We build and run our own assembly and test machines, and we pay for their repairs. We need a compact screw-driven linear module, without a motor, that carries a fixture table along a straight line.

1. Volume: 600 a year. Aim for a unit cost of 450 euros, with no more than 30,000 euros of new tooling in all.
2. Working stroke: 180 mm, plus at least 10 mm at each end for limit switches. Our switch brackets clamp in a half-round groove 7 mm wide.
3. Loads at the centre of the table's top face, each alone: 900 N along the travel, 1,415 N sideways, and 3,525 N up or down (359 kg on a level axis). Fixtures also apply 120 Nm in pitch or yaw, reversing at every stroke.
4. Life: 2,500 km under any one of these loads before any part of the drive or guide is replaced.
5. Speed 150 mm/s. Position within 0.1 mm over the stroke, and return to a point within 0.05 mm.
6. Drive: our adapters cover the whole drive face. They have a 37 mm spigot, 2 mm high, and four M5 screws on a 32 mm square. The coupling needs a 10 mm shaft with a 3 mm key, standing out 25 mm. The motor can stall at 2 Nm. Upright axes get a brake on the motor.
7. Room: frame size 60, so nothing wider than 60 mm; 560 mm long with the shaft; table face at most 90 mm above the base; at most 6 kg, for one fitter to lift overhead.
8. Fixing: M6 slot nuts anywhere along the length, in two rows 32 mm apart underneath, or 14.5 mm up each side. Fixtures use DIN 508 M6 nuts in two rows 36 mm apart.
9. Surroundings: a dry hall with dust and small chips, which must stay out of the drive.
10. Service: greasing with the fixture in place. Spares fit without hand-matching, using hand tools.
11. The maker machines aluminium and moulds small plastic and rubber pieces. It can't grind hardened steel.

## Design

**A screw and a guide inside 60 mm**

The width decides the layout. A size 15 runner block is 34 mm wide and a 16 mm ball screw's nut is 28 mm across. Side by side they need 62 mm before there is any wall, so I stack them: rail on the floor, screw above it, table on top. The rail's underside lies 10 mm above the base, the runners end at 34 mm, the screw's axis is at 45 mm and the table's face at 79 mm, under the 90 mm allowed.

I weigh a sliding screw against a ball screw. At 900 N and 150 mm/s the output is 135 W. A sliding screw with an efficiency near 0.45 would leave 135 × (1/0.45 − 1) = 165 W of heat in its nut; a ball screw at 0.9 leaves 15 W. I take a rolled 16 x 5 ball screw, class 7. A ground one would cost more, and this class's lead error of 0.05 mm in 300 mm is enough. At a lead of 5 mm, 150 mm/s means 1,800 rpm.

Full thrust needs 900 × 0.005 / (2π × 0.9) = 0.8 Nm, plus an estimated 0.4 Nm of drag, against the motor's 2 Nm. A stall gives 2 × 2π × 0.9 / 0.005 = 2.3 kN, and that sizes the fastenings in the thrust path.

Two runners stand 116 mm apart on one rail, so 120 Nm of pitch or yaw becomes about 1 kN on each. A single runner would have to take it within a 39 mm body. The maker can't grind hardened steel, so rail, runners and screw are bought, the screw with its ends machined.

**The body**

The body is a 6063 extrusion, 400 mm long and about 1.5 kg. The same section in steel would add some 2.9 kg and take the module past the 6 kg allowed. The die gives the M6 slots and the switch groove at no extra work; milling then cuts the rail's seat and the band's ledges in one set-up.

Thirteen M5 screws hold the rail from below, through a solid floor, where they can be retightened. The side load pries at the rail's edge with 1,415 N × 69 mm / 7.5 mm = 13 kN. Even if only four screws share it, each takes 3.3 kN against about 4.5 kN of preload.

Both end blocks are milled from 6061 bar. Die casting would need two tools, which would eat most of the tooling money, and the bores would still need machining. The adapter covers the drive face, and screws there couldn't be tightened again with a motor fitted. So two M5 rods hold the drive block from behind, with their nuts at the profile's far end. They run 27 mm above the base, within about 2 mm of the section's centroid, so their pull hardly bends it. The far block has four M5 screws of its own and, once its bearing's circlip is out and its band clamp is loose, comes off without the drive block.

The drive end is the fixed one: a 3201 double-row bearing, clamped by a threaded ring outside and by a spacer and locknut inside. The far end has a 6000 bearing that slides in its bore, so the screw can grow.

**From the nut to the table**

A flanged nut of this size is some 48 mm across, and the cavity is 40 mm at its widest. So the nut is a plain cylinder in a pocket of the nut carrier, closed by a cap below. Two M5 set screws clamp it endwise with at least 5 kN, over twice the stall force, so it has no end play. A key only keeps it from turning.

The carrier is a 6061 extrusion, 189 mm long, milled where it meets runners, nut and table. Its neck is 15.5 mm wide in a 17.5 mm opening. The head above it is rounded into the neck with R3, and its ends sweep with R7 into 16 mm wide noses, because a square end would concentrate the yaw there.

The table is a third extrusion, with two slots for the fixture nuts. Eight M4 screws clamp it with about 2.8 kN each. On bare, degreased seats with a friction of 0.2 they hold 4.5 kN against sliding, and 0.2 × 2.8 kN × 242 mm (the sum of their radii) = 135 Nm in yaw. Four 4 mm dowels back them up. They are pressed into the carrier and slip into 4.05 mm holes in the table, which leaves 0.04 to 0.06 mm, about what the errors of the two hole patterns need. Tight holes would mean matching each spare table by hand.

**Keeping chips out**

A bellows folds to about a fifth of its stroke, so two would add some 80 mm and take the module to about 580 mm. I use a steel band instead, 21 x 0.15 mm, which lies still over the opening and is lifted through the table. Bent to R45 it sees 190,000 × 0.15 / 90 = 320 MPa, about a third of full-hard 301's yield, but reversing at every pass, so its fatigue is to be tested. Magnet strips pull it shut, so it needs no tension, only a clamp at each end.

Four acetal sliding pieces guide it: two hold it down at the table's ends and two lift it over the carrier. I set both heights to 6.95 mm, so one mould serves all four. Moulded polyamide plates with felts wipe the band and the profile's top. A 1 mm slit along the table's sides would let fine dust in, so a felt strip glued under each side closes it. The small pieces follow the same thinking: moulds for plates, sliding pieces and rubber service caps; turning for ring, spacer and covers; milling for nut cap, grease bridges and band clamps; buffers cut from polyurethane cord.

**Travel, assembly and grease**

The profile's 400 mm less the 189 mm carrier and 2 × 2.5 mm of buffer leaves 206 mm of stroke. With the buffers squeezed flush, the carrier lands on the block and the wiper plate is still 0.5 mm clear.

Screw and nut go into the upturned carrier together, so the nut never leaves its thread. Carrier and runners are joined on their rail on the bench, and the whole guide slides into the profile. Band, table and end blocks follow. Each block is tightened with the nut run to its end, which centres it on the screw.

Three grease nipples face one side, and two capped holes in the profile reach them as the table is moved, with the fixture in place. A new band means lifting the table off, so the fixture has to come off for that. There are no cables or hoses on board; the switches clamp outside.

**Check against the brief**

The model below has one rail. Its release waits for the buyer's answers on the side load and the fixing, for the stress in the table's slot floors and for prices.

- Stroke: met, 206 mm, which leaves 13 mm at each end of the 180 mm.
- Thrust: met, with about 1.2 Nm of the motor's 2 Nm, and a table grip of 4.5 kN against the stall's 2.3 kN.
- Normal load: the eight table screws take 440 N each at 3,525 N, against 2.8 kN of preload. The 2.8 mm slot floors under them aren't shown to last; their fatigue stress must be worked out before release.
- Side load: held by the rail's screws, but its life is missed. At the table's face, about 60 mm above the ball tracks, it rolls the guide with 85 Nm. I estimate 33 Nm for full life, or about 550 N there from the roll alone. The runners also carry the side force itself, of which the pair could take 2 × 7.8 kN / ∛50 = 4.2 kN for that life, so the limit is 1 / (1/550 + 1/4,200) = 490 N. This is the price of one rail in a 60 mm frame. I ask the buyer whether the fixtures can keep to 400 N there, which leaves room for the estimate; if not, the module needs two rails and a frame wider than 60 mm.
- Pitch and yaw: pitch pulls the two end screws with 120 Nm / 72 mm = 1.7 kN, against 5.6 kN of preload. The grip covers 120 Nm of yaw on clean seats. Oily seats would hold about 100 Nm, and the table could then turn by up to 2 mrad before the dowels bear, so the seats must be degreased at every fitting. Fatigue of the carrier's neck and the table's slot floors is to be tested.
- Life under thrust: to be tested. The screw reaches (9.3/0.9)³ million turns × 5 mm = 5,500 km, and a fixed bearing with a 25° contact angle would reach about 2,900 km with its axial factor of 1.41. But some 50 N of drag from seals and felts would use up that margin. So it is a 3201 with a 30° contact angle, rated at 10 kN or more: its axial factor of 1.24 gives (10/1.24)³ × 5 km = 2,620 km with 100 N of drag. That is only 5% to spare, so the drag, side felts included, must measure no more than 100 N.
- Life under normal load: met. The runners reach (7.8/1.76)³ × 50 km = 4,350 km against 2,500 km, and more in pitch or yaw, at about 1 kN each.
- Speed: 1,800 rpm, to be tested. Position over the stroke: the screw's lead error takes less than 0.05 mm of the 0.1 mm; the whole is to be tested. Return to a point: to be tested, once the screw's order limits the nut's play.
- Drive interface: met, with a 37 mm recess 2 mm deep, four M5 threads on a 32 mm square, and a 10 mm shaft with a 3 mm key, standing out 25 mm. A ball screw runs back, so upright axes do need the motor's brake.
- Room: met, 501 mm of 560 mm with the shaft, 60 mm of 60 mm wide, 79 mm of 90 mm high, 5.1 kg of 6 kg at most.
- Fixing and switch grooves: met along the profile's 400 mm, but nuts can't clamp in the end blocks, and the service caps interrupt the groove on one side. I ask the buyer whether fixing within those 400 mm will do. The table's DIN 508 slots are 36 mm apart, as asked.
- Dust: to be tested, and the drag that the side felts add has to be measured.
- Service: greasing in place is met. Spare tables fit if both hole patterns hold their position within 0.02 mm, which is to be inspected. The tie rods' nuts can be reached only with the far block off. Whether hand tools can change the pressed bearings has to be tried.
- Cost and tooling: not costed; prices must be set against the 450 and 30,000 euros before release. The rolled screw, milled blocks, extrusions and shared sliding piece serve them.

design.py (build123d, millimetres) builds the pieces and their assembly, and ends with product, the parts list, where each made piece names the folder of its shop programs. Its other words: bodies: what moves as one, the first standing still; joins: how the copies of a body hold; joints: a tree, each at 0 in the pose drawn; flexible: thin and springy; stops: copies that meet at the end of a range; couples: gears, screws, belts and cables; order: each copy with the way it comes from, and how far; show: about six seconds of the product at work; bends: pressed aside as the other moves; carries: the load of its use; yearly: how many are made in a year; spec: the ratings, loads, sizes and flows of such a product; tools: tool points with their payload; unit: two parts of one bought reducer or screw; tolerances: datums, sizes and fits that matter, by piece. Part 1 of 2:

FILE: design.py
"""Spindle linear module, frame 60: a ball screw 16 x 5 drives a carriage along an internal ball rail, under a cover band."""

import math

from build123d import *


# Main sizes; every _Z is a height above the base
FRAME = 60
STROKE = 206
LENGTH = 270 + STROKE
MIDDLE = LENGTH / 2
AXIS_Z = 45
CORNER_R = 1
LEAD_IN = 0.4
PITCH = {3: 0.5, 4: 0.7, 5: 0.8, 12: 1, 35: 1.5}
CLEARANCE = {3: 3.4, 4: 4.5, 5: 5.5}
COUNTERBORE = {4: 7.5, 5: 9.5}
DRILL_POINT = 0.3  # its height, in diameters
RUN_OUT = 3  # pitches of core hole under a blind thread
DOWEL_D, DOWEL_PILOT = 4, 3.8  # ISO 2338
PIN_EDGE = 0.1  # a dowel's chamfer, in diameters

# End blocks. Each floats on its clearance holes, and is tightened once the nut, run to that end, has centred it on the screw
BLOCK_L, BLOCK_H = 38, 67
BLOCK_LOW_Z = 0.3  # the module stands on its profile alone
RECESS_D, RECESS_DEPTH = 37, 2  # centres the motor's adapter
MOTOR_SQUARE, MOTOR_THREAD = 32, 5
MOTOR_DEPTH = 12
ENTRY_L, SIDE_ENTRY_W = 29.5, 9  # the mounting slots run on into the blocks, without their lips
BASE_ENTRY_W, ENTRY_R = 13, 3.5  # the underside's nuts drop in here and slide into the profile
TIES = [(side * 23.5, 27) for side in (-1, 1)]  # the motor face is plain, so two rods on the profile's neutral axis hold the drive block, 4.5 N m each
TIE_THREAD, TIE_L, TIE_GRIP, TIE_DEPTH = 5, 420, 12, 13.5
TIE_WASHER, TIE_NUT = (5.3, 10, 1), (8, 4.7)  # ISO 7089 and ISO 4032; they bear on the profile's far end
TIE_ROOM_D, TIE_ROOM_DEPTH = 11, 9.5  # the far block clears them
END_SCREWS = [(side * 24.5, z) for side in (-1, 1) for z in (36.5, 53.5)]  # hold the far block
END_THREAD, END_SCREW_L, END_SINK_D, END_SINK, END_DEPTH = 5, 30, 9, 20, 13.5
BUFFERS = [(side * 14.3, 38.5) for side in (-1, 1)]
BUFFER_D, BUFFER_L, BUFFER_SEAT_D, BUFFER_DEPTH = 8, 8.5, 7.5, 6
BUFFER_ROOM_D, BUFFER_ROOM_DEPTH = 11, 4  # squeezed flush, a buffer bulges into this room
OVERRUN = BUFFER_L - BUFFER_DEPTH  # then the carrier lands on the block, metal on metal, with the wiper plate still clear
PASSAGE_D, RELIEF_D, RELIEF_X = 18, 26, 28.3
CLAMP_POCKET_W, CLAMP_ROOF_Z, CLAMP_POCKET_DEPTH, CLAMP_POCKET_R = 21.4, 62.1, 8, 1.5

# Body profile
PROFILE_L = LENGTH - 2 * BLOCK_L
DIE_R = 0.5
SIDE_SLOT_Z, SLOT_8 = 14.5, 8.2
BASE_SLOT_Y, SLOT_6 = 16, 6.2
# A slot's neck, its lips' thickness, its room's width, the depth at which the room's bevels begin, and its whole depth
SIDE_SLOT = (SLOT_8, 2.1, 16.5, 4.7, 7.5)  # slot 8: M6 hammer nuts, 7.8 x 16 x 4.2, drop in anywhere and turn
BASE_SLOT = (SLOT_6, 3, 11.4, 6.5, 9.2)  # slot 6: M6 slot nuts, 17 x 10.6 x 5
GROOVE_D, GROOVE_Z = 7, 43.5  # takes the switch brackets
SERVICE_SPAN, SERVICE_D, SERVICE_DEPTH = 123, 15, 4
SERVICE_BORE = 11
OPENING, BAND_RECESS, LEDGE_Z = 17.5, 21.5, 57.5
FLOOR_Z, ROOF_Z = 13.5, 56.4
CAVITY = [(18, FLOOR_Z), (18, 29), (20, 31), (20, 51), (14.6, ROOF_Z), (OPENING / 2, ROOF_Z)]  # one side
SEAT_STOCK = 0.3  # left by the dies on faces that are milled
SEAT_PLAY = 0.2  # opposite a reference edge

# Ball rail and runner blocks, size 15, low series. The rail is tapped from below, and screwed through the solid floor from outside
RAIL_Z, RAIL_L, RAIL_W, RAIL_H, RAIL_WAIST = 10, PROFILE_L - 2, 15, 15, 11
RAIL_PITCH, RAIL_SCREWS, RAIL_THREAD, RAIL_DEPTH, RAIL_SINK, RAIL_SCREW_L = 30, 13, 5, 8.5, 5.3, 12  # 4.5 N m each
RAIL_XS = [(k - (RAIL_SCREWS - 1) / 2) * RAIL_PITCH for k in range(RAIL_SCREWS)]
RUNNER_L, RUNNER_BODY_L, RUNNER_W, RUNNER_H, RUNNER_GAP = 58, 39.4, 34, 24, 4.5
RUNNER_SPAN, RUNNER_SQUARE, RUNNER_THREAD, RUNNER_DEPTH = 116, 26, 4, 6
RUNNER_PORT_X, RUNNER_CAP_DROP = 24, 1  # the grease port lies on the centre line, in the top of an end cap
RUNNER_Z = RAIL_Z + RUNNER_H

# Ball screw, its bearings and covers
SHAFT_D, SHAFT_L = 10, 27
SHAFT_KEY = (25, 3, 1.8)  # DIN 6885 A: length, width and height, depth in the shaft
KEY_PRESS = 0.02  # keyway P9
KEY_ANGLE = 45  # the key faces down and to the rear
SCREW_D, SCREW_LEAD = 16, 5
BALL_CIRCLE, BALL_GROOVE_D = 16.6, 3.3
FIXED_BEARING = (12, 32, 15.9)  # 3201: bore, outside, width
FLOATING_BEARING = (10, 26, 8)  # 6000
FIXED_SHOULDER_X, FLOATING_SHOULDER_X = 28, LENGTH - 27
THREAD_L = FLOATING_SHOULDER_X - FIXED_SHOULDER_X
FIXED_X = FIXED_SHOULDER_X - FIXED_BEARING[2]
SPACER_D, SPACER_BORE, SPACER_L, SPACER_EDGE = 18, 12.1, 3, 0.3
LOCKNUT_THREAD, LOCKNUT_D, LOCKNUT_L = 12, 22, 4  # DIN 981 KM1
JOURNAL_L, JOURNAL_THREAD_L, TAIL_L = 23.5, 5.5, 11
TAIL_KEY = 5  # a hexagon socket holds the screw while the locknut is tightened
CIRCLIP_GROOVE_D, CIRCLIP_GROOVE_W, CIRCLIP_T = 9.6, 1.1, 1  # DIN 471
RING_THREAD, RING_BORE, RING_L, RING_NOSE_D, RING_NOSE_L = 35, 26, 7, 31.5, 2
RING_SLOT_W, RING_SLOT_DEPTH, RING_EDGE = 4, 1.5, 0.7
RING_THREAD_X, RING_CORE_X = 12.5, 15
COVER_D, COVER_L, COVER_WEB, COVER_INSIDE, COVER_HOLE = RECESS_D - 0.1, 2.5, 1.5, 31, 10.5
COVER_RING, COVER_LAND, COVER_GROOVE_W = (35.5, 1), 0.5, 1.3  # an O-ring grips in the recess
HOOK_D, HOOK_R = 2.5, 12  # a hook draws the shaft cover
KEY_NOTCH_W, KEY_NOTCH_R = 4, 7  # lets it pass the shaft key
PULL_THREAD, PULL_DEPTH, PULL_BOSS_D, PULL_BOSS_L = 4, 5, 10, 10  # a screw draws the end cover
COVER_SEAT_X = RECESS_DEPTH + COVER_L

# Carriage
CARRIAGE_Z, CARRIAGE_LOW_Z, CARRIAGE_BEVEL = 79, 61, 2
WIPER_T = 5.5
CARRIAGE_L = 188 - 2 * WIPER_T
T_SLOT_SPAN, T_SLOT_LIP, T_SLOT_W, T_SLOT_DEPTH = 36, 4.2, 14.5, 10.5  # for T-nuts DIN 508 M6 x 8: foot 13 x 6, 10 high
T_SLOT_Z = CARRIAGE_Z - T_SLOT_DEPTH
T_SLOT_R = 1.5  # rounds the slots' floors into the webs beside the band's way, clear of the T-nuts' feet
CARRIAGE_GROOVE_Z, CARRIAGE_GROOVE_DEPTH = 70.5, 3
WIPER_SCREWS = [(side * 5, 72.5) for side in (-1, 1)]
WIPER_SCREW_L, WIPER_THREAD_DEPTH = 14, 10
WIPER_LOW_Z, WIPER_LIP_W = 60.5, 20.5
WIPER_GAP = 0.4  # the lip sweeps chips off the band, and the felt behind it takes the dust
WIPER_WALL, WIPER_FRONT, WIPER_BOSS, WIPER_CORE_W = 1.6, 2, 7.4, 14
WIPER_PINS, WIPER_PIN_D = [(side * 9.3, 76.6) for side in (-1, 1)], 2  # core the lips
WIPER_BLADES, WIPER_BLADE_L = [(side * 27.6, 73.5) for side in (-1, 1)], 8  # core the posts
FELT_T, FELT_PRESS, FELT_TONGUE_W = 4, 0.3, 21.3  # squeezed behind the plate, and pressed on band and profile
FELT_W, FELT_Z = FRAME - 2 * CARRIAGE_BEVEL - 2 * WIPER_WALL, T_SLOT_Z - WIPER_WALL
SIDE_FELT_W, SIDE_FELT_Y = 3, 24.5  # closes the slit under each side of the carriage, from one wiper felt to the other
FLAT_HEAD = {4: (8, 2.3, 0.3, 2.5)}  # DIN 7991: diameter, height, rim and key
TUNNEL_W, TUNNEL_L, TUNNEL_Z = 22, 126, 66.8
ROOF_TAPE = (110, 19, 0.2)  # between its lifting pieces the band bows up, and slides on this tape under the tunnel's roof
HEAD_POCKET_L, HEAD_POCKET_W, POCKET_R = 92, 44.6, 5
DRAFT, FLOOR_R = 1, 0.5  # moulded pieces
DRAFT_SLOPE = math.tan(math.radians(DRAFT))

# Nut carrier, ball nut and lubrication
CARRIER_L = PROFILE_L - STROKE - 2 * OVERRUN
CARRIER_W, CARRIER_LIP, SHOULDER_Z, SHOULDER_BEVEL = 38, 2, 55.5, 5
CHANNEL_D, NECK_W, NECK_FOOT_R = 17, 15.5, 1
HEAD_L, HEAD_W, HEAD_LOW_Z, HEAD_Z = 78, 44, 60.5, 65.7
HEAD_ROOT_R, HEAD_END_R = 3, 2  # blend the head into the neck, which takes the table's whole load: along the band's recess, and at each end
HEAD_NOSE_X, HEAD_NOSE_W, HEAD_SWEEP_R = 43.6, 16, 7  # seen from above, each end of the head sweeps into a nose, which leads the yaw into the neck
HEAD_SCREWS = [(end * x, side * T_SLOT_SPAN / 2) for x in (14, 33) for end in (-1, 1) for side in (-1, 1)]
HEAD_DOWELS = [(end * 23.5, side * T_SLOT_SPAN / 2) for end in (-1, 1) for side in (-1, 1)]  # locate the table, and take the yaw that its screws' grip doesn't
DOWEL_SLIP_D, DOWEL_POSITION = 4.05, 0.02  # the m6 dowels are pressed into the head, and slip into the table's reamed holes; both patterns hold this zone
HEAD_THREAD, HEAD_SCREW_L, HEAD_DOWEL_L = 4, 8, 8  # the screws, 3 N m each, clamp bare, degreased seats
RUNNER_XS = (-RUNNER_SPAN / 2, RUNNER_SPAN / 2)
RUNNER_SCREWS = [(x + end * RUNNER_SQUARE / 2, side * RUNNER_SQUARE / 2) for x in RUNNER_XS for end in (-1, 1) for side in (-1, 1)]
RUNNER_SCREW_Z, RUNNER_SCREW_L = 41, 12
NUT_D, NUT_L, NUT_FLAT, NUT_WIPER_D = 28, 34, 13.5, 20
NUT_SEAT = NUT_D + 0.04  # pocket and cap hold the nut to this fit
THRUST_BORE, THRUST_T, THRUST_GAP = 20, 2, 0.5  # DIN 988 S; the gap lets nut and washer in, and the set screws take it up
NUT_POCKET_X = (-NUT_L / 2, NUT_L / 2 + THRUST_T + THRUST_GAP)
NUT_CLAMPS = [(side * 12, 48) for side in (-1, 1)]  # two set screws, 3 N m each, clamp the nut against the pocket's end with 5 kN
NUT_CLAMP_THREAD, NUT_CLAMP_L, NUT_CLAMP_TIP, NUT_CLAMP_X = 5, 12, 3.5, 33  # ISO 4026; beyond this x their holes are opened out for the key
NUT_KEY = (20, 5, 2)  # DIN 6885 A: length, width and height, depth in the nut
NUT_KEY_Z = AXIS_Z - NUT_D / 2 + NUT_KEY[2] - NUT_KEY[1]
CAP_KEYWAY, KEY_BACK_PLAY = (21, 5.1), 0.3  # the key only keeps the nut from turning
NUT_RELIEF_D = 6  # the pocket's corners are run out sideways
NUT_CAP_L, NUT_CAP_W, NUT_CAP_T, NUT_CAP_SCREW_L, NUT_CAP_DEPTH = 56, 33, 8, 14, 7.2
NUT_CAP_SCREWS = [(end * 23.5, side * 13) for end in (-1, 1) for side in (-1, 1)]
NIPPLE_THREAD, NIPPLE_L, NIPPLE_AF, NIPPLE_H, NIPPLE_SEAT_D, NIPPLE_DEPTH = 3, 3, 5, 2, 8, 3.8  # DIN 3405
GREASE_XS = [end * (RUNNER_SPAN / 2 + RUNNER_PORT_X) for end in (-1, 1)]
GREASE_Y, GREASE_Z, GREASE_D = -12, 42, 2
O_RING, O_RING_SEAT_D, O_RING_DEPTH = (2.5, 1), 4.6, 0.8
BRIDGE_L, BRIDGE_W, BRIDGE_T, BRIDGE_PLAY = 30, 7, 3, 0.1  # leads the grease under the screw to a runner's port
BRIDGE_BORE, BRIDGE_BALL_D, BRIDGE_BALL_Y = 1.55, 1.6, -14  # a pressed ball shuts the cross hole
BRIDGE_Z = RUNNER_Z - RUNNER_CAP_DROP + BRIDGE_T

# Cover band and its guides. Magnet strips hold it shut, so it is laid in without tension
MAGNET_W, MAGNET_T, TAPE_T = (BAND_RECESS - OPENING) / 2, 1, 0.1  # the tape keeps the band from wearing the strips
BAND_W, BAND_T, BAND_R, BAND_ANGLE = 21, 0.15, 45, 20
BAND_Z = LEDGE_Z + MAGNET_T + TAPE_T
BAND_TOP_Z = BAND_Z + BAND_T
SLIDER_L, SLIDER_W, SLIDER_TAIL = 20, 15, 3  # its curve outlasts the band's; it is narrower than the opening, so the band can give
SLIDER_WALL, SLIDER_RIB, SLIDER_BOSS, SLIDER_COUNTERBORE, SLIDER_SEAT = 2, 3.5, 9.5, 6, 2.5
SLIDER_THREAD, SLIDER_SCREW_L, SLIDER_THREAD_DEPTH = 3, 8, 6.5
SLIDER_H = HEAD_Z - BAND_TOP_Z
PEG_D, PEG_L, PEG_Y, PEG_DEPTH, PEG_PLAY = 3, 2.5, 4.5, 3, 0.2
STEP_Z = 59.2  # where the lifting pieces sit on the neck
BAND_RISE = STEP_Z + SLIDER_H - BAND_Z
BAND_SIN, BAND_COS = math.sin(math.radians(BAND_ANGLE)), math.cos(math.radians(BAND_ANGLE))
BAND_SLOPE_L = (BAND_RISE - (2 * BAND_R + BAND_T) * (1 - BAND_COS)) / BAND_SIN
BAND_FOOT_X = CARRIAGE_L / 2 - SLIDER_TAIL
BAND_CREST_X = BAND_FOOT_X - (2 * BAND_R + BAND_T) * BAND_SIN - BAND_SLOPE_L * BAND_COS
LIFTER_X = round(BAND_CREST_X - SLIDER_TAIL, 1)
CLAMP_L, CLAMP_W, CLAMP_T, CLAMP_BEVEL = 7.5, 21.2, 3, 1  # slides into the block on top of the band
CLAMP_X = BLOCK_L - CLAMP_POCKET_DEPTH / 2
RAMP_W, RAMP_DEPTH, RAMP_H = 4, 1.2, 0.8  # a groove ends in a ramp on the centre line, where a pin's end presses the clamp down
GRUB_THREAD, GRUB_L, GRUB_TIP, GRUB_Z, GRUB_DEPTH = 4, 8, 2.5, 62.5, 13  # ISO 4026, from the rear side, 1 N m
PUSH_PIN_D, PUSH_PIN_L, PUSH_END_Y = 3, 20, -2.5  # ISO 2338; the screw pushes it along the core hole, whose roof it bears on
PUSH_BORE = GRUB_THREAD - PITCH[GRUB_THREAD]
PUSH_PIN_Z = GRUB_Z + (PUSH_BORE - PUSH_PIN_D) / 2
PUSH_PIN_Y = BAND_TOP_Z + CLAMP_T - RAMP_H / 2 - PUSH_PIN_Z + PUSH_PIN_D / 2 - PUSH_PIN_D * PIN_EDGE
BAND_L = PROFILE_L + 2 * CLAMP_L
PLUG_L, PLUG_CORE, PLUG_FRONT = 9, 8, 2  # service cap
PLUG_SEAT, PLUG_PRESS, PLUG_TAPER = 2.8, 0.6, 10

LOW = (Align.CENTER, Align.CENTER, Align.MIN)
HIGH = (Align.CENTER, Align.CENTER, Align.MAX)
UP, DOWN, AHEAD, BACK, SIDE, REAR = (0, 0, 1), (0, 0, -1), (1, 0, 0), (-1, 0, 0), (0, -1, 0), (0, 1, 0)


def facing(normal, points):
    """Places on a face that looks along the normal."""
    return Locations(*[Plane(origin=point, z_dir=normal).location for point in points])


def hole(d, depth, lead_in=0):
    Cylinder(d / 2, depth, align=HIGH, mode=Mode.SUBTRACT)
    if lead_in:
        Cone(d / 2, d / 2 + lead_in, lead_in, align=HIGH, mode=Mode.SUBTRACT)


def pointed_hole(d, depth):
    hole(d, depth)
    with Locations((0, 0, -depth)):
        Cone(0, d / 2, d * DRILL_POINT, align=HIGH, mode=Mode.SUBTRACT)


def tapped_hole(thread, depth):
    hole(thread, depth)
    hole(thread - PITCH[thread], depth + RUN_OUT * PITCH[thread])


def countersunk_hole(thread, depth):
    head, _, rim, _ = FLAT_HEAD[thread]
    hole(head, rim)
    with Locations((0, 0, -rim)):
        hole(CLEARANCE[thread], depth, (head - CLEARANCE[thread]) / 2)


def both_sides(points):
    """An outline that is symmetric about the centre plane."""
    return [*points, *[(-y, z) for y, z in reversed(points)]]


def side_slots():
    """Mouths of the mounting slots; each one's local y points into the metal."""
    return [Location((side * FRAME / 2, SIDE_SLOT_Z), side * 90) for side in (-1, 1)]


def base_slots():
    return [Location((side * BASE_SLOT_Y, 0)) for side in (-1, 1)]


def slot_outline(neck, lip, width, upright, depth):
    return both_sides([(neck / 2, 0), (neck / 2, lip), (width / 2, lip), (width / 2, upright), (width / 2 - depth + upright, depth)])


def entries():
    """Mouth, width and depth of each slot's run into an end block."""
    return [(place, SIDE_ENTRY_W, SIDE_SLOT[-1]) for place in side_slots()] + [(place, BASE_ENTRY_W, BASE_SLOT[-1]) for place in base_slots()]


def t_slots():
    with BuildSketch() as slots:
        with Locations(*[(side * T_SLOT_SPAN / 2, T_SLOT_Z) for side in (-1, 1)]):
            Rectangle(T_SLOT_W, T_SLOT_DEPTH - T_SLOT_LIP, align=(Align.CENTER, Align.MIN))
            Rectangle(SLOT_8, T_SLOT_DEPTH, align=(Align.CENTER, Align.MIN))
    return slots.sketch


def sharp_corners(sketch):
    """Vertices of a section's outline at which two edges meet at an angle."""
    outline = sketch.face().outer_wire()
    ends = [(edge @ end, edge % end) for edge in outline.edges() for end in (0, 1)]
    corners = []
    for vertex in outline.vertices():
        first, second = [tangent for point, tangent in ends if point == Vector(vertex)]
        if first.cross(second).length > 0.1:
            corners.append(vertex)
    return corners


def profile_section():
    """The body profile as it leaves the die."""
    with BuildSketch() as section:
        with Locations((0, FRAME / 2)):
            RectangleRounded(FRAME, FRAME, CORNER_R)
        for places, slot in ((side_slots(), SIDE_SLOT), (base_slots(), BASE_SLOT)):
            with Locations(*places):
                Polygon(*slot_outline(*slot), align=None, mode=Mode.SUBTRACT)
        with Locations(*[(side * FRAME / 2, GROOVE_Z) for side in (-1, 1)]):
            Circle(GROOVE_D / 2, mode=Mode.SUBTRACT)
        groove = RAIL_W / 2 - SEAT_STOCK
        Polygon(*both_sides([(groove, RAIL_Z + SEAT_STOCK), (groove, FLOOR_Z), *CAVITY, (OPENING / 2, FRAME)]), align=None, mode=Mode.SUBTRACT)
        fillet(sharp_corners(section.sketch_local), DIE_R)
        with Locations(*TIES):
            Circle(CLEARANCE[TIE_THREAD] / 2, mode=Mode.SUBTRACT)
    return section.sketch


def make_body_profile():
    with BuildPart() as profile:
        extrude(Plane.YZ * profile_section(), amount=PROFILE_L / 2, both=True)
        with Locations((0, SEAT_PLAY / 2, RAIL_Z)):  # rail seat, with its reference edge on the capped side
            Box(PROFILE_L, RAIL_W + SEAT_PLAY, FLOOR_Z - RAIL_Z, align=LOW, mode=Mode.SUBTRACT)
        with Locations((0, 0, LEDGE_Z)):  # ledges for the magnet strips
            Box(PROFILE_L, BAND_RECESS, FRAME - LEDGE_Z, align=LOW, mode=Mode.SUBTRACT)
        with facing(SIDE, [(end * SERVICE_SPAN / 2, -FRAME / 2, GROOVE_Z) for end in (-1, 1)]):
            hole(SERVICE_D, SERVICE_DEPTH)
            with Locations((0, 0, -SERVICE_DEPTH)):
                hole(SERVICE_BORE, FRAME / 4, LEAD_IN)
        with facing(DOWN, [(x, 0, 0) for x in RAIL_XS]):
            hole(COUNTERBORE[RAIL_THREAD], RAIL_SINK)
            hole(CLEARANCE[RAIL_THREAD], RAIL_Z)
        with facing(AHEAD, [(PROFILE_L / 2, y, z) for y, z in END_SCREWS]):
            tapped_hole(END_THREAD, END_DEPTH)
    return profile.part


def motor_holes():
    return [(side * MOTOR_SQUARE / 2, AXIS_Z + level * MOTOR_SQUARE / 2) for side in (-1, 1) for level in (-1, 1)]


def block_body(rear):
    """What both end blocks share. The outer face lies at x = 0, the profile at x = BLOCK_L; rear is the sign of y on the module's rear side."""
    with BuildPart() as block:
        with BuildSketch(Plane.YZ):
            with Locations((0, (BLOCK_LOW_Z + BLOCK_H) / 2)):
                RectangleRounded(FRAME, BLOCK_H - BLOCK_LOW_Z, CORNER_R)
        extrude(amount=BLOCK_L)
        chamfer(block.faces().sort_by(Axis.X)[0].edges(), LEAD_IN)
        with BuildSketch(Plane.YZ.offset(BLOCK_L)):
            for place, width, depth in entries():
                with Locations(place):
                    RectangleRounded(width, 2 * depth, ENTRY_R)
        extrude(amount=-ENTRY_L, mode=Mode.SUBTRACT)
        with BuildSketch(Plane.YZ.offset(BLOCK_L)) as pocket:  # for the band and its clamp; the floor's corners are run out downward
            with Locations((0, BAND_Z)):
                Rectangle(CLAMP_POCKET_W, CLAMP_ROOF_Z - BAND_Z, align=(Align.CENTER, Align.MIN))
                fillet(pocket.vertices().group_by(Axis.Y)[-1], CLAMP_POCKET_R)
                with GridLocations(CLAMP_POCKET_W - 2 * CLAMP_POCKET_R, 0, 2, 1):
                    Circle(CLAMP_POCKET_R)
        extrude(amount=-CLAMP_POCKET_DEPTH, mode=Mode.SUBTRACT)
        with facing((0, rear, 0), [(CLAMP_X, rear * FRAME / 2, GRUB_Z)]):
            hole(GRUB_THREAD, GRUB_DEPTH)
            pointed_hole(PUSH_BORE, FRAME / 2 - PUSH_END_Y)
        with facing(BACK, [(0, 0, AXIS_Z)]):
            hole(RECESS_D, COVER_SEAT_X, LEAD_IN)
            hole(RELIEF_D, RELIEF_X)
            hole(PASSAGE_D, BLOCK_L)
        with facing(BACK, [(0, y, z) for y, z in motor_holes()]):
            tapped_hole(MOTOR_THREAD, MOTOR_DEPTH)
        with facing(AHEAD, [(BLOCK_L, y, z) for y, z in BUFFERS]):
            hole(BUFFER_ROOM_D, BUFFER_ROOM_DEPTH)
            with Locations((0, 0, -BUFFER_ROOM_DEPTH)):
                hole(BUFFER_SEAT_D, BUFFER_DEPTH - BUFFER_ROOM_DEPTH, LEAD_IN)
    return block.part


def make_drive_block():
    with BuildPart() as block:
        add(block_body(1))
        with facing(BACK, [(0, 0, AXIS_Z)]):
            hole(RING_THREAD, RING_THREAD_X)
            hole(RING_THREAD - PITCH[RING_THREAD], RING_CORE_X)
        with facing(BACK, [(RING_CORE_X, 0, AXIS_Z)]):
            hole(FIXED_BEARING[1], FIXED_SHOULDER_X - RING_CORE_X, LEAD_IN)
        with facing(AHEAD, [(BLOCK_L, y, z) for y, z in TIES]):
            tapped_hole(TIE_THREAD, TIE_DEPTH)
    return block.part


def make_end_block():
    with BuildPart() as block:
        add(block_body(-1))
        with facing(BACK, [(COVER_SEAT_X, 0, AXIS_Z)]):  # the floating bearing slides in this bore
            hole(FLOATING_BEARING[1], RELIEF_X - COVER_SEAT_X, LEAD_IN)
        with facing(BACK, [(0, y, z) for y, z in END_SCREWS]):
            hole(END_SINK_D, END_SINK)
            hole(CLEARANCE[END_THREAD], BLOCK_L)
        with facing(AHEAD, [(BLOCK_L, y, z) for y, z in TIES]):
            hole(TIE_ROOM_D, TIE_ROOM_DEPTH)
    return block.part


def carriage_outline(low_z):
    with BuildSketch() as outline:
        with Locations((0, low_z)):
            Rectangle(FRAME, CARRIAGE_Z - low_z, align=(Align.CENTER, Align.MIN))
        chamfer(outline.vertices().group_by(Axis.Y)[0], CARRIAGE_BEVEL)
        fillet(outline.vertices().group_by(Axis.Y)[-1], CORNER_R)
        add(t_slots(), mode=Mode.SUBTRACT)
    return outline.sketch


def carriage_section():
    """The carriage as it leaves the die."""
    with BuildSketch() as section:
        add(carriage_outline(CARRIAGE_LOW_Z))
        with Locations(*[(side * (FRAME / 2 + GROOVE_D / 2 - CARRIAGE_GROOVE_DEPTH), CARRIAGE_GROOVE_Z) for side in (-1, 1)]):
            Circle(GROOVE_D / 2, mode=Mode.SUBTRACT)
        with Locations((0, HEAD_Z - SEAT_STOCK)):
            Rectangle(TUNNEL_W - 2 * SEAT_STOCK, HEAD_Z - CARRIAGE_LOW_Z, align=(Align.CENTER, Align.MAX), mode=Mode.SUBTRACT)
        fillet(section.vertices().filter_by_position(Axis.Y, T_SLOT_Z - DIE_R, T_SLOT_Z + DIE_R), T_SLOT_R)
        fillet(sharp_corners(section.sketch_local), DIE_R)
    return section.sketch


def peg_places(x):
    return [(end * x, side * PEG_Y) for end in (-1, 1) for side in (-1, 1)]


def make_carriage():
    slider_x = CARRIAGE_L / 2 - SLIDER_L / 2
    with BuildPart() as carriage:
        extrude(Plane.YZ * carriage_section(), amount=CARRIAGE_L / 2, both=True)
        with BuildSketch(Plane.XY.offset(CARRIAGE_LOW_Z)):  # seats of the sliding pieces and of the carrier's head
            Rectangle(CARRIAGE_L, TUNNEL_W)
            RectangleRounded(HEAD_POCKET_L, HEAD_POCKET_W, POCKET_R)
        extrude(amount=HEAD_Z - CARRIAGE_LOW_Z, mode=Mode.SUBTRACT)
        with BuildSketch(Plane.XY.offset(HEAD_Z)):  # the band's way over the head
            RectangleRounded(TUNNEL_L, TUNNEL_W, POCKET_R)
        extrude(amount=TUNNEL_Z - HEAD_Z, mode=Mode.SUBTRACT)
        with Locations(*[(x, y, T_SLOT_Z) for x, y in HEAD_SCREWS]):
            countersunk_hole(HEAD_THREAD, T_SLOT_Z - HEAD_Z)
        with facing(DOWN, [(x, y, HEAD_Z) for x, y in HEAD_DOWELS]):
            hole(DOWEL_SLIP_D, T_SLOT_Z - HEAD_Z, LEAD_IN)
        with facing(DOWN, [(x, y, HEAD_Z) for x, y in peg_places(slider_x)]):
            hole(PEG_D, PEG_DEPTH)
        with facing(DOWN, [(end * slider_x, 0, HEAD_Z) for end in (-1, 1)]):
            tapped_hole(SLIDER_THREAD, SLIDER_THREAD_DEPTH)
        for end in (-1, 1):
            with facing((end, 0, 0), [(end * CARRIAGE_L / 2, y, z) for y, z in WIPER_SCREWS]):
                tapped_hole(4, WIPER_THREAD_DEPTH)
    return carriage.part


def carrier_section():
    """The nut carrier as it leaves the die."""
    side, lip, lip_z = CARRIER_W / 2, RUNNER_W / 2 - SEAT_STOCK, RUNNER_Z - CARRIER_LIP
    with BuildSketch() as section:
        Polygon(*both_sides([
            (lip, RUNNER_Z - SEAT_STOCK), (lip, lip_z), (side, lip_z), (side, SHOULDER_Z - SHOULDER_BEVEL), (side - SHOULDER_BEVEL, SHOULDER_Z),
            (NECK_W / 2, SHOULDER_Z), (NECK_W / 2, HEAD_LOW_Z), (HEAD_W / 2, HEAD_LOW_Z), (HEAD_W / 2, HEAD_Z + SEAT_STOCK)]), align=None)
        fillet(section.vertices().group_by(Axis.Y)[-2].sort_by(Axis.X)[1:3], HEAD_ROOT_R)  # under the head, on both sides of the neck
        fillet(section.vertices().filter_by_position(Axis.Y, SHOULDER_Z - DIE_R, SHOULDER_Z + DIE_R).sort_by(Axis.X)[1:3], NECK_FOOT_R)
        with Locations((0, AXIS_Z)):  # open below, so that the screw is laid in with its nut on it
            Circle(CHANNEL_D / 2, mode=Mode.SUBTRACT)
            Rectangle(CHANNEL_D, AXIS_Z - lip_z, align=(Align.CENTER, Align.MAX), mode=Mode.SUBTRACT)
        fillet(sharp_corners(section.sketch_local), DIE_R)
    return section.sketch


def make_nut_carrier():
    left, right = NUT_POCKET_X
    with BuildPart() as carrier:
        extrude(Plane.YZ * carrier_section(), amount=CARRIER_L / 2, both=True)
        with Locations((0, SEAT_PLAY / 2, RUNNER_Z)):  # runner seat, with its reference edge on the capped side
            Box(CARRIER_L, RUNNER_W + SEAT_PLAY, CARRIER_LIP, align=HIGH, mode=Mode.SUBTRACT)
        for start, z in ((0, HEAD_Z), (LIFTER_X + SLIDER_L, SHOULDER_Z)):  # the head's face, and the neck's ends
            with Locations(*[(end * (start + CARRIER_L / 4), 0, z) for end in (-1, 1)]):
                Box(CARRIER_L / 2, FRAME, FRAME, align=LOW, mode=Mode.SUBTRACT)
        with BuildSketch(Plane.XZ):  # the head steps down under the band
            with Locations(*[(end * (HEAD_NOSE_X + CARRIER_L / 4), STEP_Z) for end in (-1, 1)]):
                RectangleRounded(CARRIER_L / 2, FRAME, HEAD_END_R, align=(Align.CENTER, Align.MIN))
        extrude(amount=FRAME / 2, both=True, mode=Mode.SUBTRACT)
        with BuildSketch(Plane.XY.offset(HEAD_LOW_Z - HEAD_ROOT_R)):  # the head's ends sweep into the noses
            with GridLocations(HEAD_L + FRAME, HEAD_NOSE_W + FRAME, 2, 2):
                RectangleRounded(FRAME, FRAME, HEAD_SWEEP_R)
        extrude(amount=FRAME / 2, mode=Mode.SUBTRACT)
        with BuildSketch(Plane.XY.offset(RUNNER_Z)):  # pocket for the nut and its thrust washer
            with Locations(((left + right) / 2, 0)):
                Rectangle(right - left, NUT_SEAT)
            with Locations((left + NUT_RELIEF_D / 2, 0), (right - NUT_RELIEF_D / 2, 0)):
                SlotCenterToCenter(2 * NUT_FLAT, NUT_RELIEF_D, rotation=90)
        extrude(amount=AXIS_Z + NUT_SEAT / 2 - RUNNER_Z, mode=Mode.SUBTRACT)
        with facing(AHEAD, [(CARRIER_L / 2, y, z) for y, z in NUT_CLAMPS]):
            hole(CLEARANCE[NUT_CLAMP_THREAD], CARRIER_L / 2 - NUT_CLAMP_X)
            hole(NUT_CLAMP_THREAD, CARRIER_L / 2 - right)
        with facing(DOWN, [(x, y, RUNNER_Z) for x, y in NUT_CAP_SCREWS]):
            tapped_hole(4, NUT_CAP_DEPTH)
        with Locations(*[(x, y, SHOULDER_Z) for x, y in RUNNER_SCREWS]):
            hole(COUNTERBORE[RUNNER_THREAD], SHOULDER_Z - RUNNER_SCREW_Z)
            hole(CLEARANCE[RUNNER_THREAD], SHOULDER_Z - RUNNER_Z)
        with Locations(*[(x, y, HEAD_Z) for x, y in HEAD_SCREWS]):
            hole(HEAD_THREAD, HEAD_Z - HEAD_LOW_Z)
        with Locations(*[(x, y, HEAD_Z) for x, y in HEAD_DOWELS]):
            hole(DOWEL_D, HEAD_Z - HEAD_LOW_Z, LEAD_IN)
        with Locations(*[(x, y, STEP_Z) for x, y in peg_places(LIFTER_X + SLIDER_L / 2)]):
            hole(PEG_D, PEG_DEPTH)
        with Locations(*[(end * (LIFTER_X + SLIDER_L / 2), 0, STEP_Z) for end in (-1, 1)]):
            hole(SLIDER_THREAD, STEP_Z - AXIS_Z)
        with BuildSketch(Plane.XY.offset(RUNNER_Z)):  # seats of the grease bridges
            with Locations(*[(x, 0) for x in GREASE_XS]):
                SlotOverall(BRIDGE_L + 2 * BRIDGE_PLAY, BRIDGE_W + 2 * BRIDGE_PLAY, rotation=90)
        extrude(amount=BRIDGE_Z + BRIDGE_PLAY - RUNNER_Z, mode=Mode.SUBTRACT)
        with facing(DOWN, [(x, GREASE_Y, BRIDGE_Z) for x in GREASE_XS]):  # grease passages to the runners
            hole(O_RING_SEAT_D, O_RING_DEPTH)
            hole(GREASE_D, GREASE_Z + GREASE_D / 2 - BRIDGE_Z)
        with facing(SIDE, [(x, -CARRIER_W / 2, GREASE_Z) for x in GREASE_XS]):
            hole(NIPPLE_SEAT_D, NIPPLE_H)
            with Locations((0, 0, -NIPPLE_H)):
                tapped_hole(NIPPLE_THREAD, NIPPLE_DEPTH)
        with facing(SIDE, [(0, -CARRIER_W / 2, AXIS_Z)]):  # the way to the nut's own nipple
            hole(NIPPLE_SEAT_D, CARRIER_W / 2)
    return carrier.part


def make_nut_cap():
    """Its top lies at z = 0, against the carrier."""
    with BuildPart() as cap:
        with BuildSketch():
            RectangleRounded(NUT_CAP_L, NUT_CAP_W, 2 * CORNER_R)
        extrude(amount=-NUT_CAP_T)
        with Locations((0, 0, AXIS_Z - RUNNER_Z)):  # cradle
            Cylinder(NUT_SEAT / 2, NUT_CAP_L, rotation=(0, 90, 0), mode=Mode.SUBTRACT)
        with BuildSketch():
            SlotOverall(*CAP_KEYWAY)
        extrude(amount=NUT_KEY_Z - KEY_BACK_PLAY - RUNNER_Z, mode=Mode.SUBTRACT)
        with Locations(*NUT_CAP_SCREWS):
            hole(CLEARANCE[4], NUT_CAP_T)
    return cap.part


def make_grease_bridge():
    """Lies along y, with its top at z = 0. The grease comes in above, at one end, and leaves below, in the middle."""
    with BuildPart() as bridge:
        with BuildSketch():
            SlotOverall(BRIDGE_L, BRIDGE_W, rotation=90)
        extrude(amount=-BRIDGE_T)
        with Locations((0, GREASE_Y)):
            hole(BRIDGE_BORE, BRIDGE_T / 2)
        with facing(DOWN, [(0, 0, -BRIDGE_T)]):
            hole(BRIDGE_BORE, BRIDGE_T / 2)
        with facing(SIDE, [(0, -BRIDGE_L / 2, -BRIDGE_T / 2)]):
            pointed_hole(BRIDGE_BORE, BRIDGE_L / 2)
    return bridge.part


def wiper_body():
    """The wiper plate's outside. Its back lies at x = 0, against the carriage."""
    lip_z = BAND_TOP_Z + WIPER_GAP
    with BuildPart() as body:
        with BuildSketch(Plane.YZ):
            add(carriage_outline(WIPER_LOW_Z))
            with Locations((0, lip_z)):
                Rectangle(WIPER_LIP_W, WIPER_LOW_Z - lip_z, align=(Align.CENTER, Align.MIN))
        extrude(amount=WIPER_T, taper=DRAFT)
    return body.part


def wiper_coring():
    """The room behind the plate's front; its wide part is open below, and holds the felt."""
    with BuildPart() as coring:
        with BuildSketch(Plane.YZ) as outline:
            with Locations((0, LEDGE_Z)):
                Rectangle(FELT_W, FELT_Z - LEDGE_Z, align=(Align.CENTER, Align.MIN))
                Rectangle(WIPER_CORE_W, CARRIAGE_Z - WIPER_WALL - LEDGE_Z, align=(Align.CENTER, Align.MIN))
            fillet(outline.vertices(), CORNER_R)
            with Locations(*WIPER_PINS):
                Circle(WIPER_PIN_D / 2)
            with Locations(*WIPER_BLADES):
                SlotOverall(WIPER_BLADE_L, WIPER_PIN_D, rotation=90)
        extrude(amount=WIPER_T - WIPER_FRONT, taper=DRAFT)
        fillet(coring.edges().group_by(Axis.X)[-1], FLOOR_R)
    return coring.part


def make_wiper_plate():
    with BuildPart() as plate:
        add(wiper_body())
        add(wiper_coring(), mode=Mode.SUBTRACT)
        with facing(AHEAD, [(0, y, z) for y, z in WIPER_SCREWS]):
            Cone(WIPER_BOSS / 2, WIPER_BOSS / 2 + WIPER_T * DRAFT_SLOPE, WIPER_T, align=LOW)
        with facing(AHEAD, [(WIPER_T, y, z) for y, z in WIPER_SCREWS]):
            countersunk_hole(4, WIPER_T)
    return plate.part


def felt_corners():
    """Its tongue wipes the whole width of the band, and its wings the profile's top."""
    wing_z = FRAME - FELT_PRESS
    return both_sides([(FELT_TONGUE_W / 2, BAND_TOP_Z - FELT_PRESS), (FELT_TONGUE_W / 2, wing_z), (FELT_W / 2, wing_z), (FELT_W / 2, FELT_Z)])


def make_wiper_felt():
    """Its back lies at x = 0, against the carriage."""
    with BuildPart() as felt:
        with BuildSketch(Plane.YZ) as outline:
            Polygon(*felt_corners(), align=None)
            fillet(outline.vertices(), FLOOR_R)
        extrude(amount=FELT_T)
    return felt.part


def make_sliding_piece():
    """Its back lies at z = 0 and its tail at x = 0; the band runs on the top."""
    pocket = (SLIDER_L - SLIDER_RIB) / 2 - SLIDER_WALL
    with BuildPart() as piece:
        with BuildSketch():
            with Locations((SLIDER_L / 2, 0)):
                RectangleRounded(SLIDER_L, SLIDER_W, CORNER_R)
        extrude(amount=SLIDER_H, taper=DRAFT)
        with BuildSketch(Plane.XZ):  # the curve that the band follows
            with Locations((SLIDER_TAIL, 0)):
                Rectangle(SLIDER_L, SLIDER_H, align=Align.MIN)
            with Locations((SLIDER_TAIL, SLIDER_H - BAND_R)):
                Circle(BAND_R, mode=Mode.SUBTRACT)
        extrude(amount=SLIDER_W, both=True, mode=Mode.SUBTRACT)
        for x, depth in ((SLIDER_WALL + pocket / 2, SLIDER_H - SLIDER_WALL), (SLIDER_L - SLIDER_WALL - pocket / 2, SLIDER_SEAT)):
            with BuildSketch():
                with Locations((x, 0)):
                    RectangleRounded(pocket, SLIDER_W - 2 * SLIDER_WALL, CORNER_R)
            extrude(amount=depth, taper=DRAFT, mode=Mode.SUBTRACT)
            fillet(piece.edges(Select.LAST).group_by(Axis.Z)[-1], FLOOR_R)
        with Locations((SLIDER_L / 2, 0)):  # the screw's head lies under the running face
            Cone(SLIDER_BOSS / 2, SLIDER_BOSS / 2 + (SLIDER_H - SLIDER_WALL) * DRAFT_SLOPE, SLIDER_H - SLIDER_WALL, align=LOW)
            Hole(CLEARANCE[SLIDER_THREAD] / 2)
        with Locations((SLIDER_L / 2, 0, SLIDER_SEAT)):
            Cone(SLIDER_COUNTERBORE / 2, SLIDER_COUNTERBORE / 2 + SLIDER_H * DRAFT_SLOPE, SLIDER_H, align=LOW, mode=Mode.SUBTRACT)
        with Locations(*[(SLIDER_L / 2, side * PEG_Y) for side in (-1, 1)]):
            Cylinder((PEG_D - PEG_PLAY) / 2, PEG_L, align=HIGH)
        chamfer(piece.edges().group_by(Axis.Z)[0], LEAD_IN)
    return piece.part


def make_cover_band():
    """A flat strip, drawn as the carriage lifts it."""
    with BuildPart() as band:
        with BuildSketch(Plane.XZ):
            with BuildLine():
                for z, over, under in ((0, BAND_R, BAND_R + BAND_T), (BAND_T, BAND_R + BAND_T, BAND_R)):
                    crest = Line((0, z + BAND_RISE), (BAND_CREST_X, z + BAND_RISE))
                    fall = JernArc(crest @ 1, crest % 1, over, -BAND_ANGLE)
                    slope = PolarLine(fall @ 1, BAND_SLOPE_L, -BAND_ANGLE)
                    foot = JernArc(slope @ 1, slope % 1, under, BAND_ANGLE)
                    Line(foot @ 1, (BAND_L / 2, z))
                Line((BAND_L / 2, 0), (BAND_L / 2, BAND_T))
                mirror(about=Plane.YZ)
            make_face()
        extrude(amount=BAND_W / 2, both=True)
    return band.part


def make_band_clamp():
    """Squeezes the band's end onto the floor of the block's pocket. Its top lies at z = 0, and its groove opens to the rear."""
    with BuildPart() as clamp:
        Box(CLAMP_L, CLAMP_W, CLAMP_T, align=HIGH)
        chamfer(clamp.edges().filter_by(Axis.X).group_by(Axis.Z)[-1], CLAMP_BEVEL)
        chamfer(clamp.edges().filter_by(Axis.Y).group_by(Axis.Z)[0], LEAD_IN)
        for width, depth, taper in ((RAMP_W, RAMP_DEPTH, 0), (RAMP_W + 2 * RAMP_H, RAMP_H, 45)):
            with BuildSketch():
                with Locations((0, RAMP_H / 2 + RAMP_W / 2 + CLAMP_W / 2)):
                    SlotCenterToCenter(CLAMP_W, width, rotation=90)
            extrude(amount=-depth, taper=taper, mode=Mode.SUBTRACT)
    return clamp.part


def make_service_cap():
    """Its face lies at z = 0; the soft stem is squeezed in the service hole."""
    with BuildPart() as cap:
        Cone(SERVICE_D / 2 - 0.1, SERVICE_D / 2 - 0.1 - SERVICE_DEPTH * DRAFT_SLOPE, SERVICE_DEPTH, align=HIGH)
        Cylinder((SERVICE_BORE + PLUG_PRESS) / 2, SERVICE_DEPTH + PLUG_SEAT, align=HIGH)
        extrude(cap.faces().sort_by(Axis.Z)[0], amount=PLUG_L - SERVICE_DEPTH - PLUG_SEAT, taper=PLUG_TAPER)
        with BuildSketch(Plane.XY.offset(-PLUG_L)):
            Circle(PLUG_CORE / 2)
        extrude(amount=PLUG_L - PLUG_FRONT, taper=DRAFT, mode=Mode.SUBTRACT)
    return cap.part


def make_retaining_ring():
    """Its nose, at z = RING_L, presses on the fixed bearing's outer race."""
    with BuildPart() as ring:
        Cylinder(RING_THREAD / 2, RING_L - RING_NOSE_L, align=LOW)
        chamfer(ring.edges().filter_by(GeomType.CIRCLE), RING_EDGE)
        Cylinder(RING_NOSE_D / 2, RING_L, align=LOW)
        with Locations((0, 0, RING_L)):
            hole(RING_BORE, RING_L)
        with PolarLocations(0, 2, angular_range=180):  # for the peg spanner
            Box(RING_THREAD, RING_SLOT_W, RING_SLOT_DEPTH, align=LOW, mode=Mode.SUBTRACT)
    return ring.part


def make_spacer():
    with BuildPart() as spacer:
        with BuildSketch():
            Circle(SPACER_D / 2)
            Circle(SPACER_BORE / 2, mode=Mode.SUBTRACT)
        extrude(amount=SPACER_L)
        chamfer(spacer.edges().filter_by(GeomType.CIRCLE), SPACER_EDGE)
    return spacer.part


def cover_disc():
    """What both covers share. Its face, at z = 0, is the floor of the centring recess."""
    with BuildPart() as disc:
        Cylinder(COVER_D / 2, COVER_L, align=LOW)
        chamfer(disc.edges().group_by(Axis.Z)[-1], LEAD_IN)
        with BuildSketch(Plane.XY.offset(COVER_LAND)):
            Circle(RECESS_D / 2)
            Circle(COVER_RING[0] / 2, mode=Mode.SUBTRACT)
        extrude(amount=COVER_GROOVE_W, mode=Mode.SUBTRACT)
    return disc.part


def make_end_cover():
    with BuildPart() as cover:
        add(cover_disc())
        Cylinder(PULL_BOSS_D / 2, PULL_BOSS_L, align=LOW)
        chamfer(cover.edges().group_by(Axis.Z)[-1], LEAD_IN)
        with facing(DOWN, [(0, 0, 0)]):
            tapped_hole(PULL_THREAD, PULL_DEPTH)
    return cover.part


def make_shaft_cover():
    with BuildPart() as cover:
        add(cover_disc())
        with Locations((0, 0, COVER_L)):
            hole(COVER_INSIDE, COVER_L - COVER_WEB)
        Hole(COVER_HOLE / 2)
        with Locations((HOOK_R, 0)):
            Hole(HOOK_D / 2)
        Box(KEY_NOTCH_R, KEY_NOTCH_W, COVER_L, align=(Align.MIN, Align.CENTER, Align.MIN), mode=Mode.SUBTRACT)
    return cover.part


def make_buffer():
    with BuildPart() as buffer:
        Cylinder(BUFFER_D / 2, BUFFER_L, align=LOW)
    return buffer.part


# Bought parts


def ball_groove():
    """One turn, right-handed."""
    with BuildPart() as groove:
        with BuildLine() as turn:
            Helix(SCREW_LEAD, SCREW_LEAD, BALL_CIRCLE / 2)
        with BuildSketch(Plane.XZ):
            with Locations((BALL_CIRCLE / 2, 0)):
                Circle(BALL_GROOVE_D / 2)
        sweep(path=turn.line, is_frenet=True)
    return groove.part


def make_ball_screw():
    """Along z; the shoulder for the fixed bearing lies at z = 0."""
    tip = RECESS_DEPTH - SHAFT_L - FIXED_SHOULDER_X
    with BuildPart() as screw:
        Cylinder(SCREW_D / 2, THREAD_L, align=LOW)
        chamfer(screw.edges().filter_by(GeomType.CIRCLE), 0.5)
        Cylinder(FIXED_BEARING[0] / 2, JOURNAL_L, align=HIGH)
        Cylinder(SHAFT_D / 2, -tip, align=HIGH)
        with Locations((0, 0, THREAD_L)):
            Cylinder(FLOATING_BEARING[0] / 2, TAIL_L, align=LOW)
        rims = screw.edges().filter_by(GeomType.CIRCLE).group_by(Axis.Z)
        chamfer([rims[0][0], rims[1].sort_by(SortBy.RADIUS)[-1], rims[-1][0]], LEAD_IN)
        for z, d, width in ((JOURNAL_THREAD_L - JOURNAL_L, LOCKNUT_THREAD - 1.4, 1.5), (THREAD_L + FLOATING_BEARING[2], CIRCLIP_GROOVE_D, CIRCLIP_GROOVE_W)):
            with BuildSketch(Plane.XY.offset(z)):  # thread relief and circlip groove
                Circle(SCREW_D / 2)
                Circle(d / 2, mode=Mode.SUBTRACT)
            extrude(amount=width, mode=Mode.SUBTRACT)
        with BuildSketch(Plane.YZ.offset(SHAFT_D / 2)):
            with Locations((0, tip + SHAFT_L / 2)):
                SlotOverall(SHAFT_KEY[0], SHAFT_KEY[1] - KEY_PRESS, rotation=90)
        extrude(amount=-SHAFT_KEY[2], mode=Mode.SUBTRACT)
        extrude(hex_socket(THREAD_L + TAIL_L, TAIL_KEY, TAIL_KEY), amount=TAIL_KEY, mode=Mode.SUBTRACT)
        with Locations(*[(0, 0, BALL_GROOVE_D + turn * SCREW_LEAD) for turn in range(int((THREAD_L - SCREW_LEAD) / SCREW_LEAD))]):
            add(ball_groove(), rotation=(0, 0, 90), mode=Mode.SUBTRACT)
    return screw.part

def make_ball_nut():
    """Along z, about its middle; the keyway faces +x and the grease hole -y."""
    with BuildPart() as nut:
        Cylinder(NUT_D / 2, NUT_L)
        chamfer(nut.edges().filter_by(GeomType.CIRCLE), 0.5)
        Hole(SCREW_D / 2)
        with Locations((0, 0, -NUT_L / 2), (0, 0, NUT_L / 2)):  # seats of the wipers
            Cylinder(NUT_WIPER_D / 2, 2, mode=Mode.SUBTRACT)
        with BuildSketch(Plane.YZ.offset(NUT_D / 2)):
            SlotOverall(*NUT_KEY[:2], rotation=90)
        extrude(amount=-NUT_KEY[2], mode=Mode.SUBTRACT)
        with facing(SIDE, [(0, -NUT_D / 2, 0)]):
            hole(NIPPLE_SEAT_D, NUT_D / 2 - NUT_FLAT)
            hole(NIPPLE_THREAD, NUT_D / 2 - NUT_FLAT + NIPPLE_DEPTH)
            hole(GREASE_D, NUT_D / 2)
    return nut.part


def rail_section(play):
    w, n, h = RAIL_W / 2 + play, RAIL_WAIST / 2 + play, RAIL_H
    with BuildSketch(Plane.YZ) as section:
        Polygon(*both_sides([(w, -play), (w, 0.45 * h), (n, 0.58 * h), (n, 0.68 * h), (w, 0.8 * h), (w, 0.95 * h + play), (w - 0.05 * h, h + play)]), align=None)
    return section.sketch


def make_guide_rail():
    with BuildPart() as rail:
        extrude(rail_section(0), amount=RAIL_L / 2, both=True)
        chamfer(rail.edges().group_by(Axis.X)[0] + rail.edges().group_by(Axis.X)[-1], LEAD_IN)
        with facing(DOWN, [(x, 0, 0) for x in RAIL_XS]):
            hole(RAIL_THREAD, RAIL_DEPTH)
    return rail.part


def make_runner_block():
    """Stands on the rail, whose underside lies at z = 0."""
    with BuildPart() as runner:
        with Locations((0, 0, RUNNER_GAP)):
            Box(RUNNER_BODY_L, RUNNER_W, RUNNER_H - RUNNER_GAP, align=LOW)
            chamfer(runner.edges().filter_by(Axis.X).group_by(Axis.Z)[-1], 0.5)
            Box(RUNNER_L, RUNNER_W - 1, RUNNER_H - RUNNER_GAP - RUNNER_CAP_DROP, align=LOW)  # ball returns and end seals
        extrude(rail_section(0.15), amount=RUNNER_L / 2, both=True, mode=Mode.SUBTRACT)
        with Locations((0, 0, RUNNER_H)):
            with GridLocations(RUNNER_SQUARE, RUNNER_SQUARE, 2, 2):
                hole(RUNNER_THREAD, RUNNER_DEPTH)
        with Locations(*[(end * RUNNER_PORT_X, 0, RUNNER_H - RUNNER_CAP_DROP) for end in (-1, 1)]):  # grease ports; only one is in use
            hole(O_RING_SEAT_D, O_RING_DEPTH)
            hole(GREASE_D, RUNNER_DEPTH / 2)
    return runner.part


def inner_ring(bore, outside, width):
    with BuildPart() as ring:
        with BuildSketch():
            Circle(bore / 2 + 0.16 * (outside - bore))
            Circle(bore / 2, mode=Mode.SUBTRACT)
        extrude(amount=width)
        chamfer(ring.edges().filter_by(GeomType.CIRCLE).group_by(SortBy.RADIUS)[0], 0.3)
    return ring.part


def outer_ring(bore, outside, width):
    with BuildPart() as ring:
        Cylinder(outside / 2, width, align=LOW)
        chamfer(ring.edges().filter_by(GeomType.CIRCLE), 0.3)
        Hole(bore / 2 + 0.16 * (outside - bore) + 0.05)
        with Locations((0, 0, 0), (0, 0, width)):
            Cylinder(outside / 2 - 0.14 * (outside - bore), 0.8, mode=Mode.SUBTRACT)
    return ring.part


def make_locknut():
    """Bears on the work at z = 0."""
    with BuildPart() as nut:
        Cylinder(LOCKNUT_D / 2, LOCKNUT_L, align=LOW)
        chamfer(nut.edges().group_by(Axis.Z)[-1], 1)
        Hole(LOCKNUT_THREAD / 2)
        with PolarLocations(LOCKNUT_D / 2, 4):
            Box(4, 3, LOCKNUT_L, align=LOW, mode=Mode.SUBTRACT)
    return nut.part


def make_circlip():
    inner, lug, back, gap = CIRCLIP_GROOVE_D / 2, 3.3, 1.8, 2.4
    with BuildPart() as clip:
        with BuildSketch():
            with Locations((0, 0.2 * back)):
                Circle(inner + 0.8 * back)
            Rectangle(gap + 6, inner + lug, align=(Align.CENTER, Align.MAX))
            Circle(inner + lug, mode=Mode.INTERSECT)
            Circle(inner, mode=Mode.SUBTRACT)
            Rectangle(gap, inner + lug, align=(Align.CENTER, Align.MAX), mode=Mode.SUBTRACT)
            with Locations((-2.7, -6), (2.7, -6)):
                Circle(0.75, mode=Mode.SUBTRACT)
        extrude(amount=CIRCLIP_T)
    return clip.part


def parallel_key(length, width):
    with BuildPart() as key:
        with BuildSketch():
            SlotOverall(length, width)
        extrude(amount=width)
        chamfer(key.edges().group_by(Axis.Z)[0] + key.edges().group_by(Axis.Z)[-1], 0.2)
    return key.part


def washer(bore, outside, thickness):
    with BuildPart() as ring:
        Cylinder(outside / 2, thickness, align=LOW)
        Hole(bore / 2)
    return ring.part


def make_tie_nut():
    """ISO 4032; it bears at z = 0."""
    across, height = TIE_NUT
    with BuildPart() as nut:
        Cylinder(across / 2 + 1, height, align=LOW)
        chamfer(nut.edges().filter_by(GeomType.CIRCLE), 1)
        extrude(hex_socket(height, across, height), amount=height, mode=Mode.INTERSECT)
        Hole(TIE_THREAD / 2)
    return nut.part


def hex_socket(z, across, depth):
    with BuildSketch(Plane.XY.offset(z - depth)) as socket:
        RegularPolygon(across / 2, 6, major_radius=False)
    return socket.sketch


def socket_screw(d, length):
    """ISO 4762."""
    head, key = {3: (5.5, 2.5), 4: (7, 3), 5: (8.5, 4)}[d]
    with BuildPart() as screw:
        Cylinder(head / 2, d, align=LOW)
        chamfer(screw.edges().group_by(Axis.Z)[-1], 0.1 * d)
        Cylinder(d / 2, length, align=HIGH)
        chamfer(screw.edges().group_by(Axis.Z)[0], 0.12 * d)
        extrude(hex_socket(d, key, 0.55 * d), amount=d, mode=Mode.SUBTRACT)
    return screw.part


def countersunk_screw(d, length):
    """DIN 7991; the top of its head lies at z = 0."""
    head, height, rim, key = FLAT_HEAD[d]
    with BuildPart() as screw:
        with BuildSketch(Plane.XZ):
            Polygon((0, 0), (0, -length), (0.4 * d, -length), (d / 2, 0.1 * d - length), (d / 2, -height), (head / 2, -rim), (head / 2, 0), align=None)
        revolve(axis=Axis.Z)
        extrude(hex_socket(0, key, 0.45 * d), amount=d, mode=Mode.SUBTRACT)
    return screw.part


def set_screw(d, length, tip):
    """ISO 4026, with a flat point; its socket end lies at z = 0."""
    r, key = d / 2, d / 2
    with BuildPart() as screw:
        with BuildSketch(Plane.XZ):
            Polygon((0, 0), (0, -length), (tip / 2, -length), (r, r - tip / 2 - length), (r, 0), align=None)
        revolve(axis=Axis.Z)
        extrude(hex_socket(0, key, 0.6 * d), amount=d, mode=Mode.SUBTRACT)
    return screw.part


def make_bridge_ball():
    with BuildPart() as ball:
        Sphere(BRIDGE_BALL_D / 2)
    return ball.part


def dowel(d, length):
    with BuildPart() as pin:
        Cylinder(d / 2, length, align=LOW)
        chamfer(pin.edges().filter_by(GeomType.CIRCLE), d * PIN_EDGE)
    return pin.part


def make_tie_rod():
    with BuildPart() as rod:
        Cylinder(TIE_THREAD / 2, TIE_L, align=HIGH)
        chamfer(rod.edges().filter_by(GeomType.CIRCLE), 0.6)
    return rod.part


def make_grease_nipple():
    with BuildPart() as nipple:
        extrude(hex_socket(NIPPLE_H, NIPPLE_AF, NIPPLE_H), amount=NIPPLE_H)
        Cylinder(NIPPLE_THREAD / 2, NIPPLE_L, align=HIGH)
        with Locations((0, 0, NIPPLE_H)):
            hole(1.2, NIPPLE_H + NIPPLE_L, 1.4)
    return nipple.part


def o_ring(bore, cord):
    with BuildPart() as ring:
        Torus((bore + cord) / 2, cord / 2)
    return ring.part


def ledge_strip(thickness):
    with BuildPart() as strip:
        Box(PROFILE_L, MAGNET_W, thickness, align=LOW)
    return strip.part


def make_roof_tape():
    """Its adhesive side lies at z = 0."""
    with BuildPart() as tape:
        Box(*ROOF_TAPE, align=HIGH)
    return tape.part


def make_side_felt():
    """Its adhesive side lies at z = 0."""
    with BuildPart() as felt:
        Box(CARRIAGE_L, SIDE_FELT_W, CARRIAGE_LOW_Z - FRAME + FELT_PRESS, align=HIGH)
    return felt.part


def on_axis(x):
    """A round piece on the screw's axis, with its z along +x."""
    return Location((x, 0, AXIS_Z), (0, 90, 0))


def pointing(normal, x, y, z):
    return Plane(origin=(x, y, z), z_dir=normal).location


if __name__ == "__main__":
    centre = Pos(MIDDLE, 0, 0)
    ends = [Location(), Location((LENGTH, 0, 0), (0, 0, 180))]
    halves = [centre * Rot(0, 0, 180), centre]
    spindle = on_axis(FIXED_SHOULDER_X) * Rot(0, 0, KEY_ANGLE)
    ledges = [side * (OPENING + MAGNET_W) / 2 for side in (-1, 1)]
    clamp_xs = (CLAMP_X, LENGTH - CLAMP_X)
    sliders = [half * place for place in (Pos(LIFTER_X, 0, STEP_Z), Location((CARRIAGE_L / 2, 0, HEAD_Z), (0, 180, 0))) for half in halves]
    key_z = RECESS_DEPTH - SHAFT_L / 2 - FIXED_SHOULDER_X
    nipples = [(GREASE_XS[0], NIPPLE_H - CARRIER_W / 2, GREASE_Z), (0, -NUT_FLAT, AXIS_Z), (GREASE_XS[1], NIPPLE_H - CARRIER_W / 2, GREASE_Z)]
    seals = [(x, y, z) for y, z in ((0, BRIDGE_Z - BRIDGE_T - O_RING_DEPTH / 2), (GREASE_Y, BRIDGE_Z + O_RING_DEPTH / 2)) for x in GREASE_XS]

    magnet, tape, runner, slider = ledge_strip(MAGNET_T), ledge_strip(TAPE_T), make_runner_block(), make_sliding_piece()
    wiper, felt, clamp, buffer, service_cap = make_wiper_plate(), make_wiper_felt(), make_band_clamp(), make_buffer(), make_service_cap()
    nipple, seal, bridge, ball = make_grease_nipple(), o_ring(*O_RING), make_grease_bridge(), make_bridge_ball()
    tie_rod, tie_washer, tie_nut = make_tie_rod(), washer(*TIE_WASHER), make_tie_nut()
    cover_ring, carriage_dowel, push_pin = o_ring(*COVER_RING), dowel(DOWEL_D, HEAD_DOWEL_L), dowel(PUSH_PIN_D, PUSH_PIN_L)
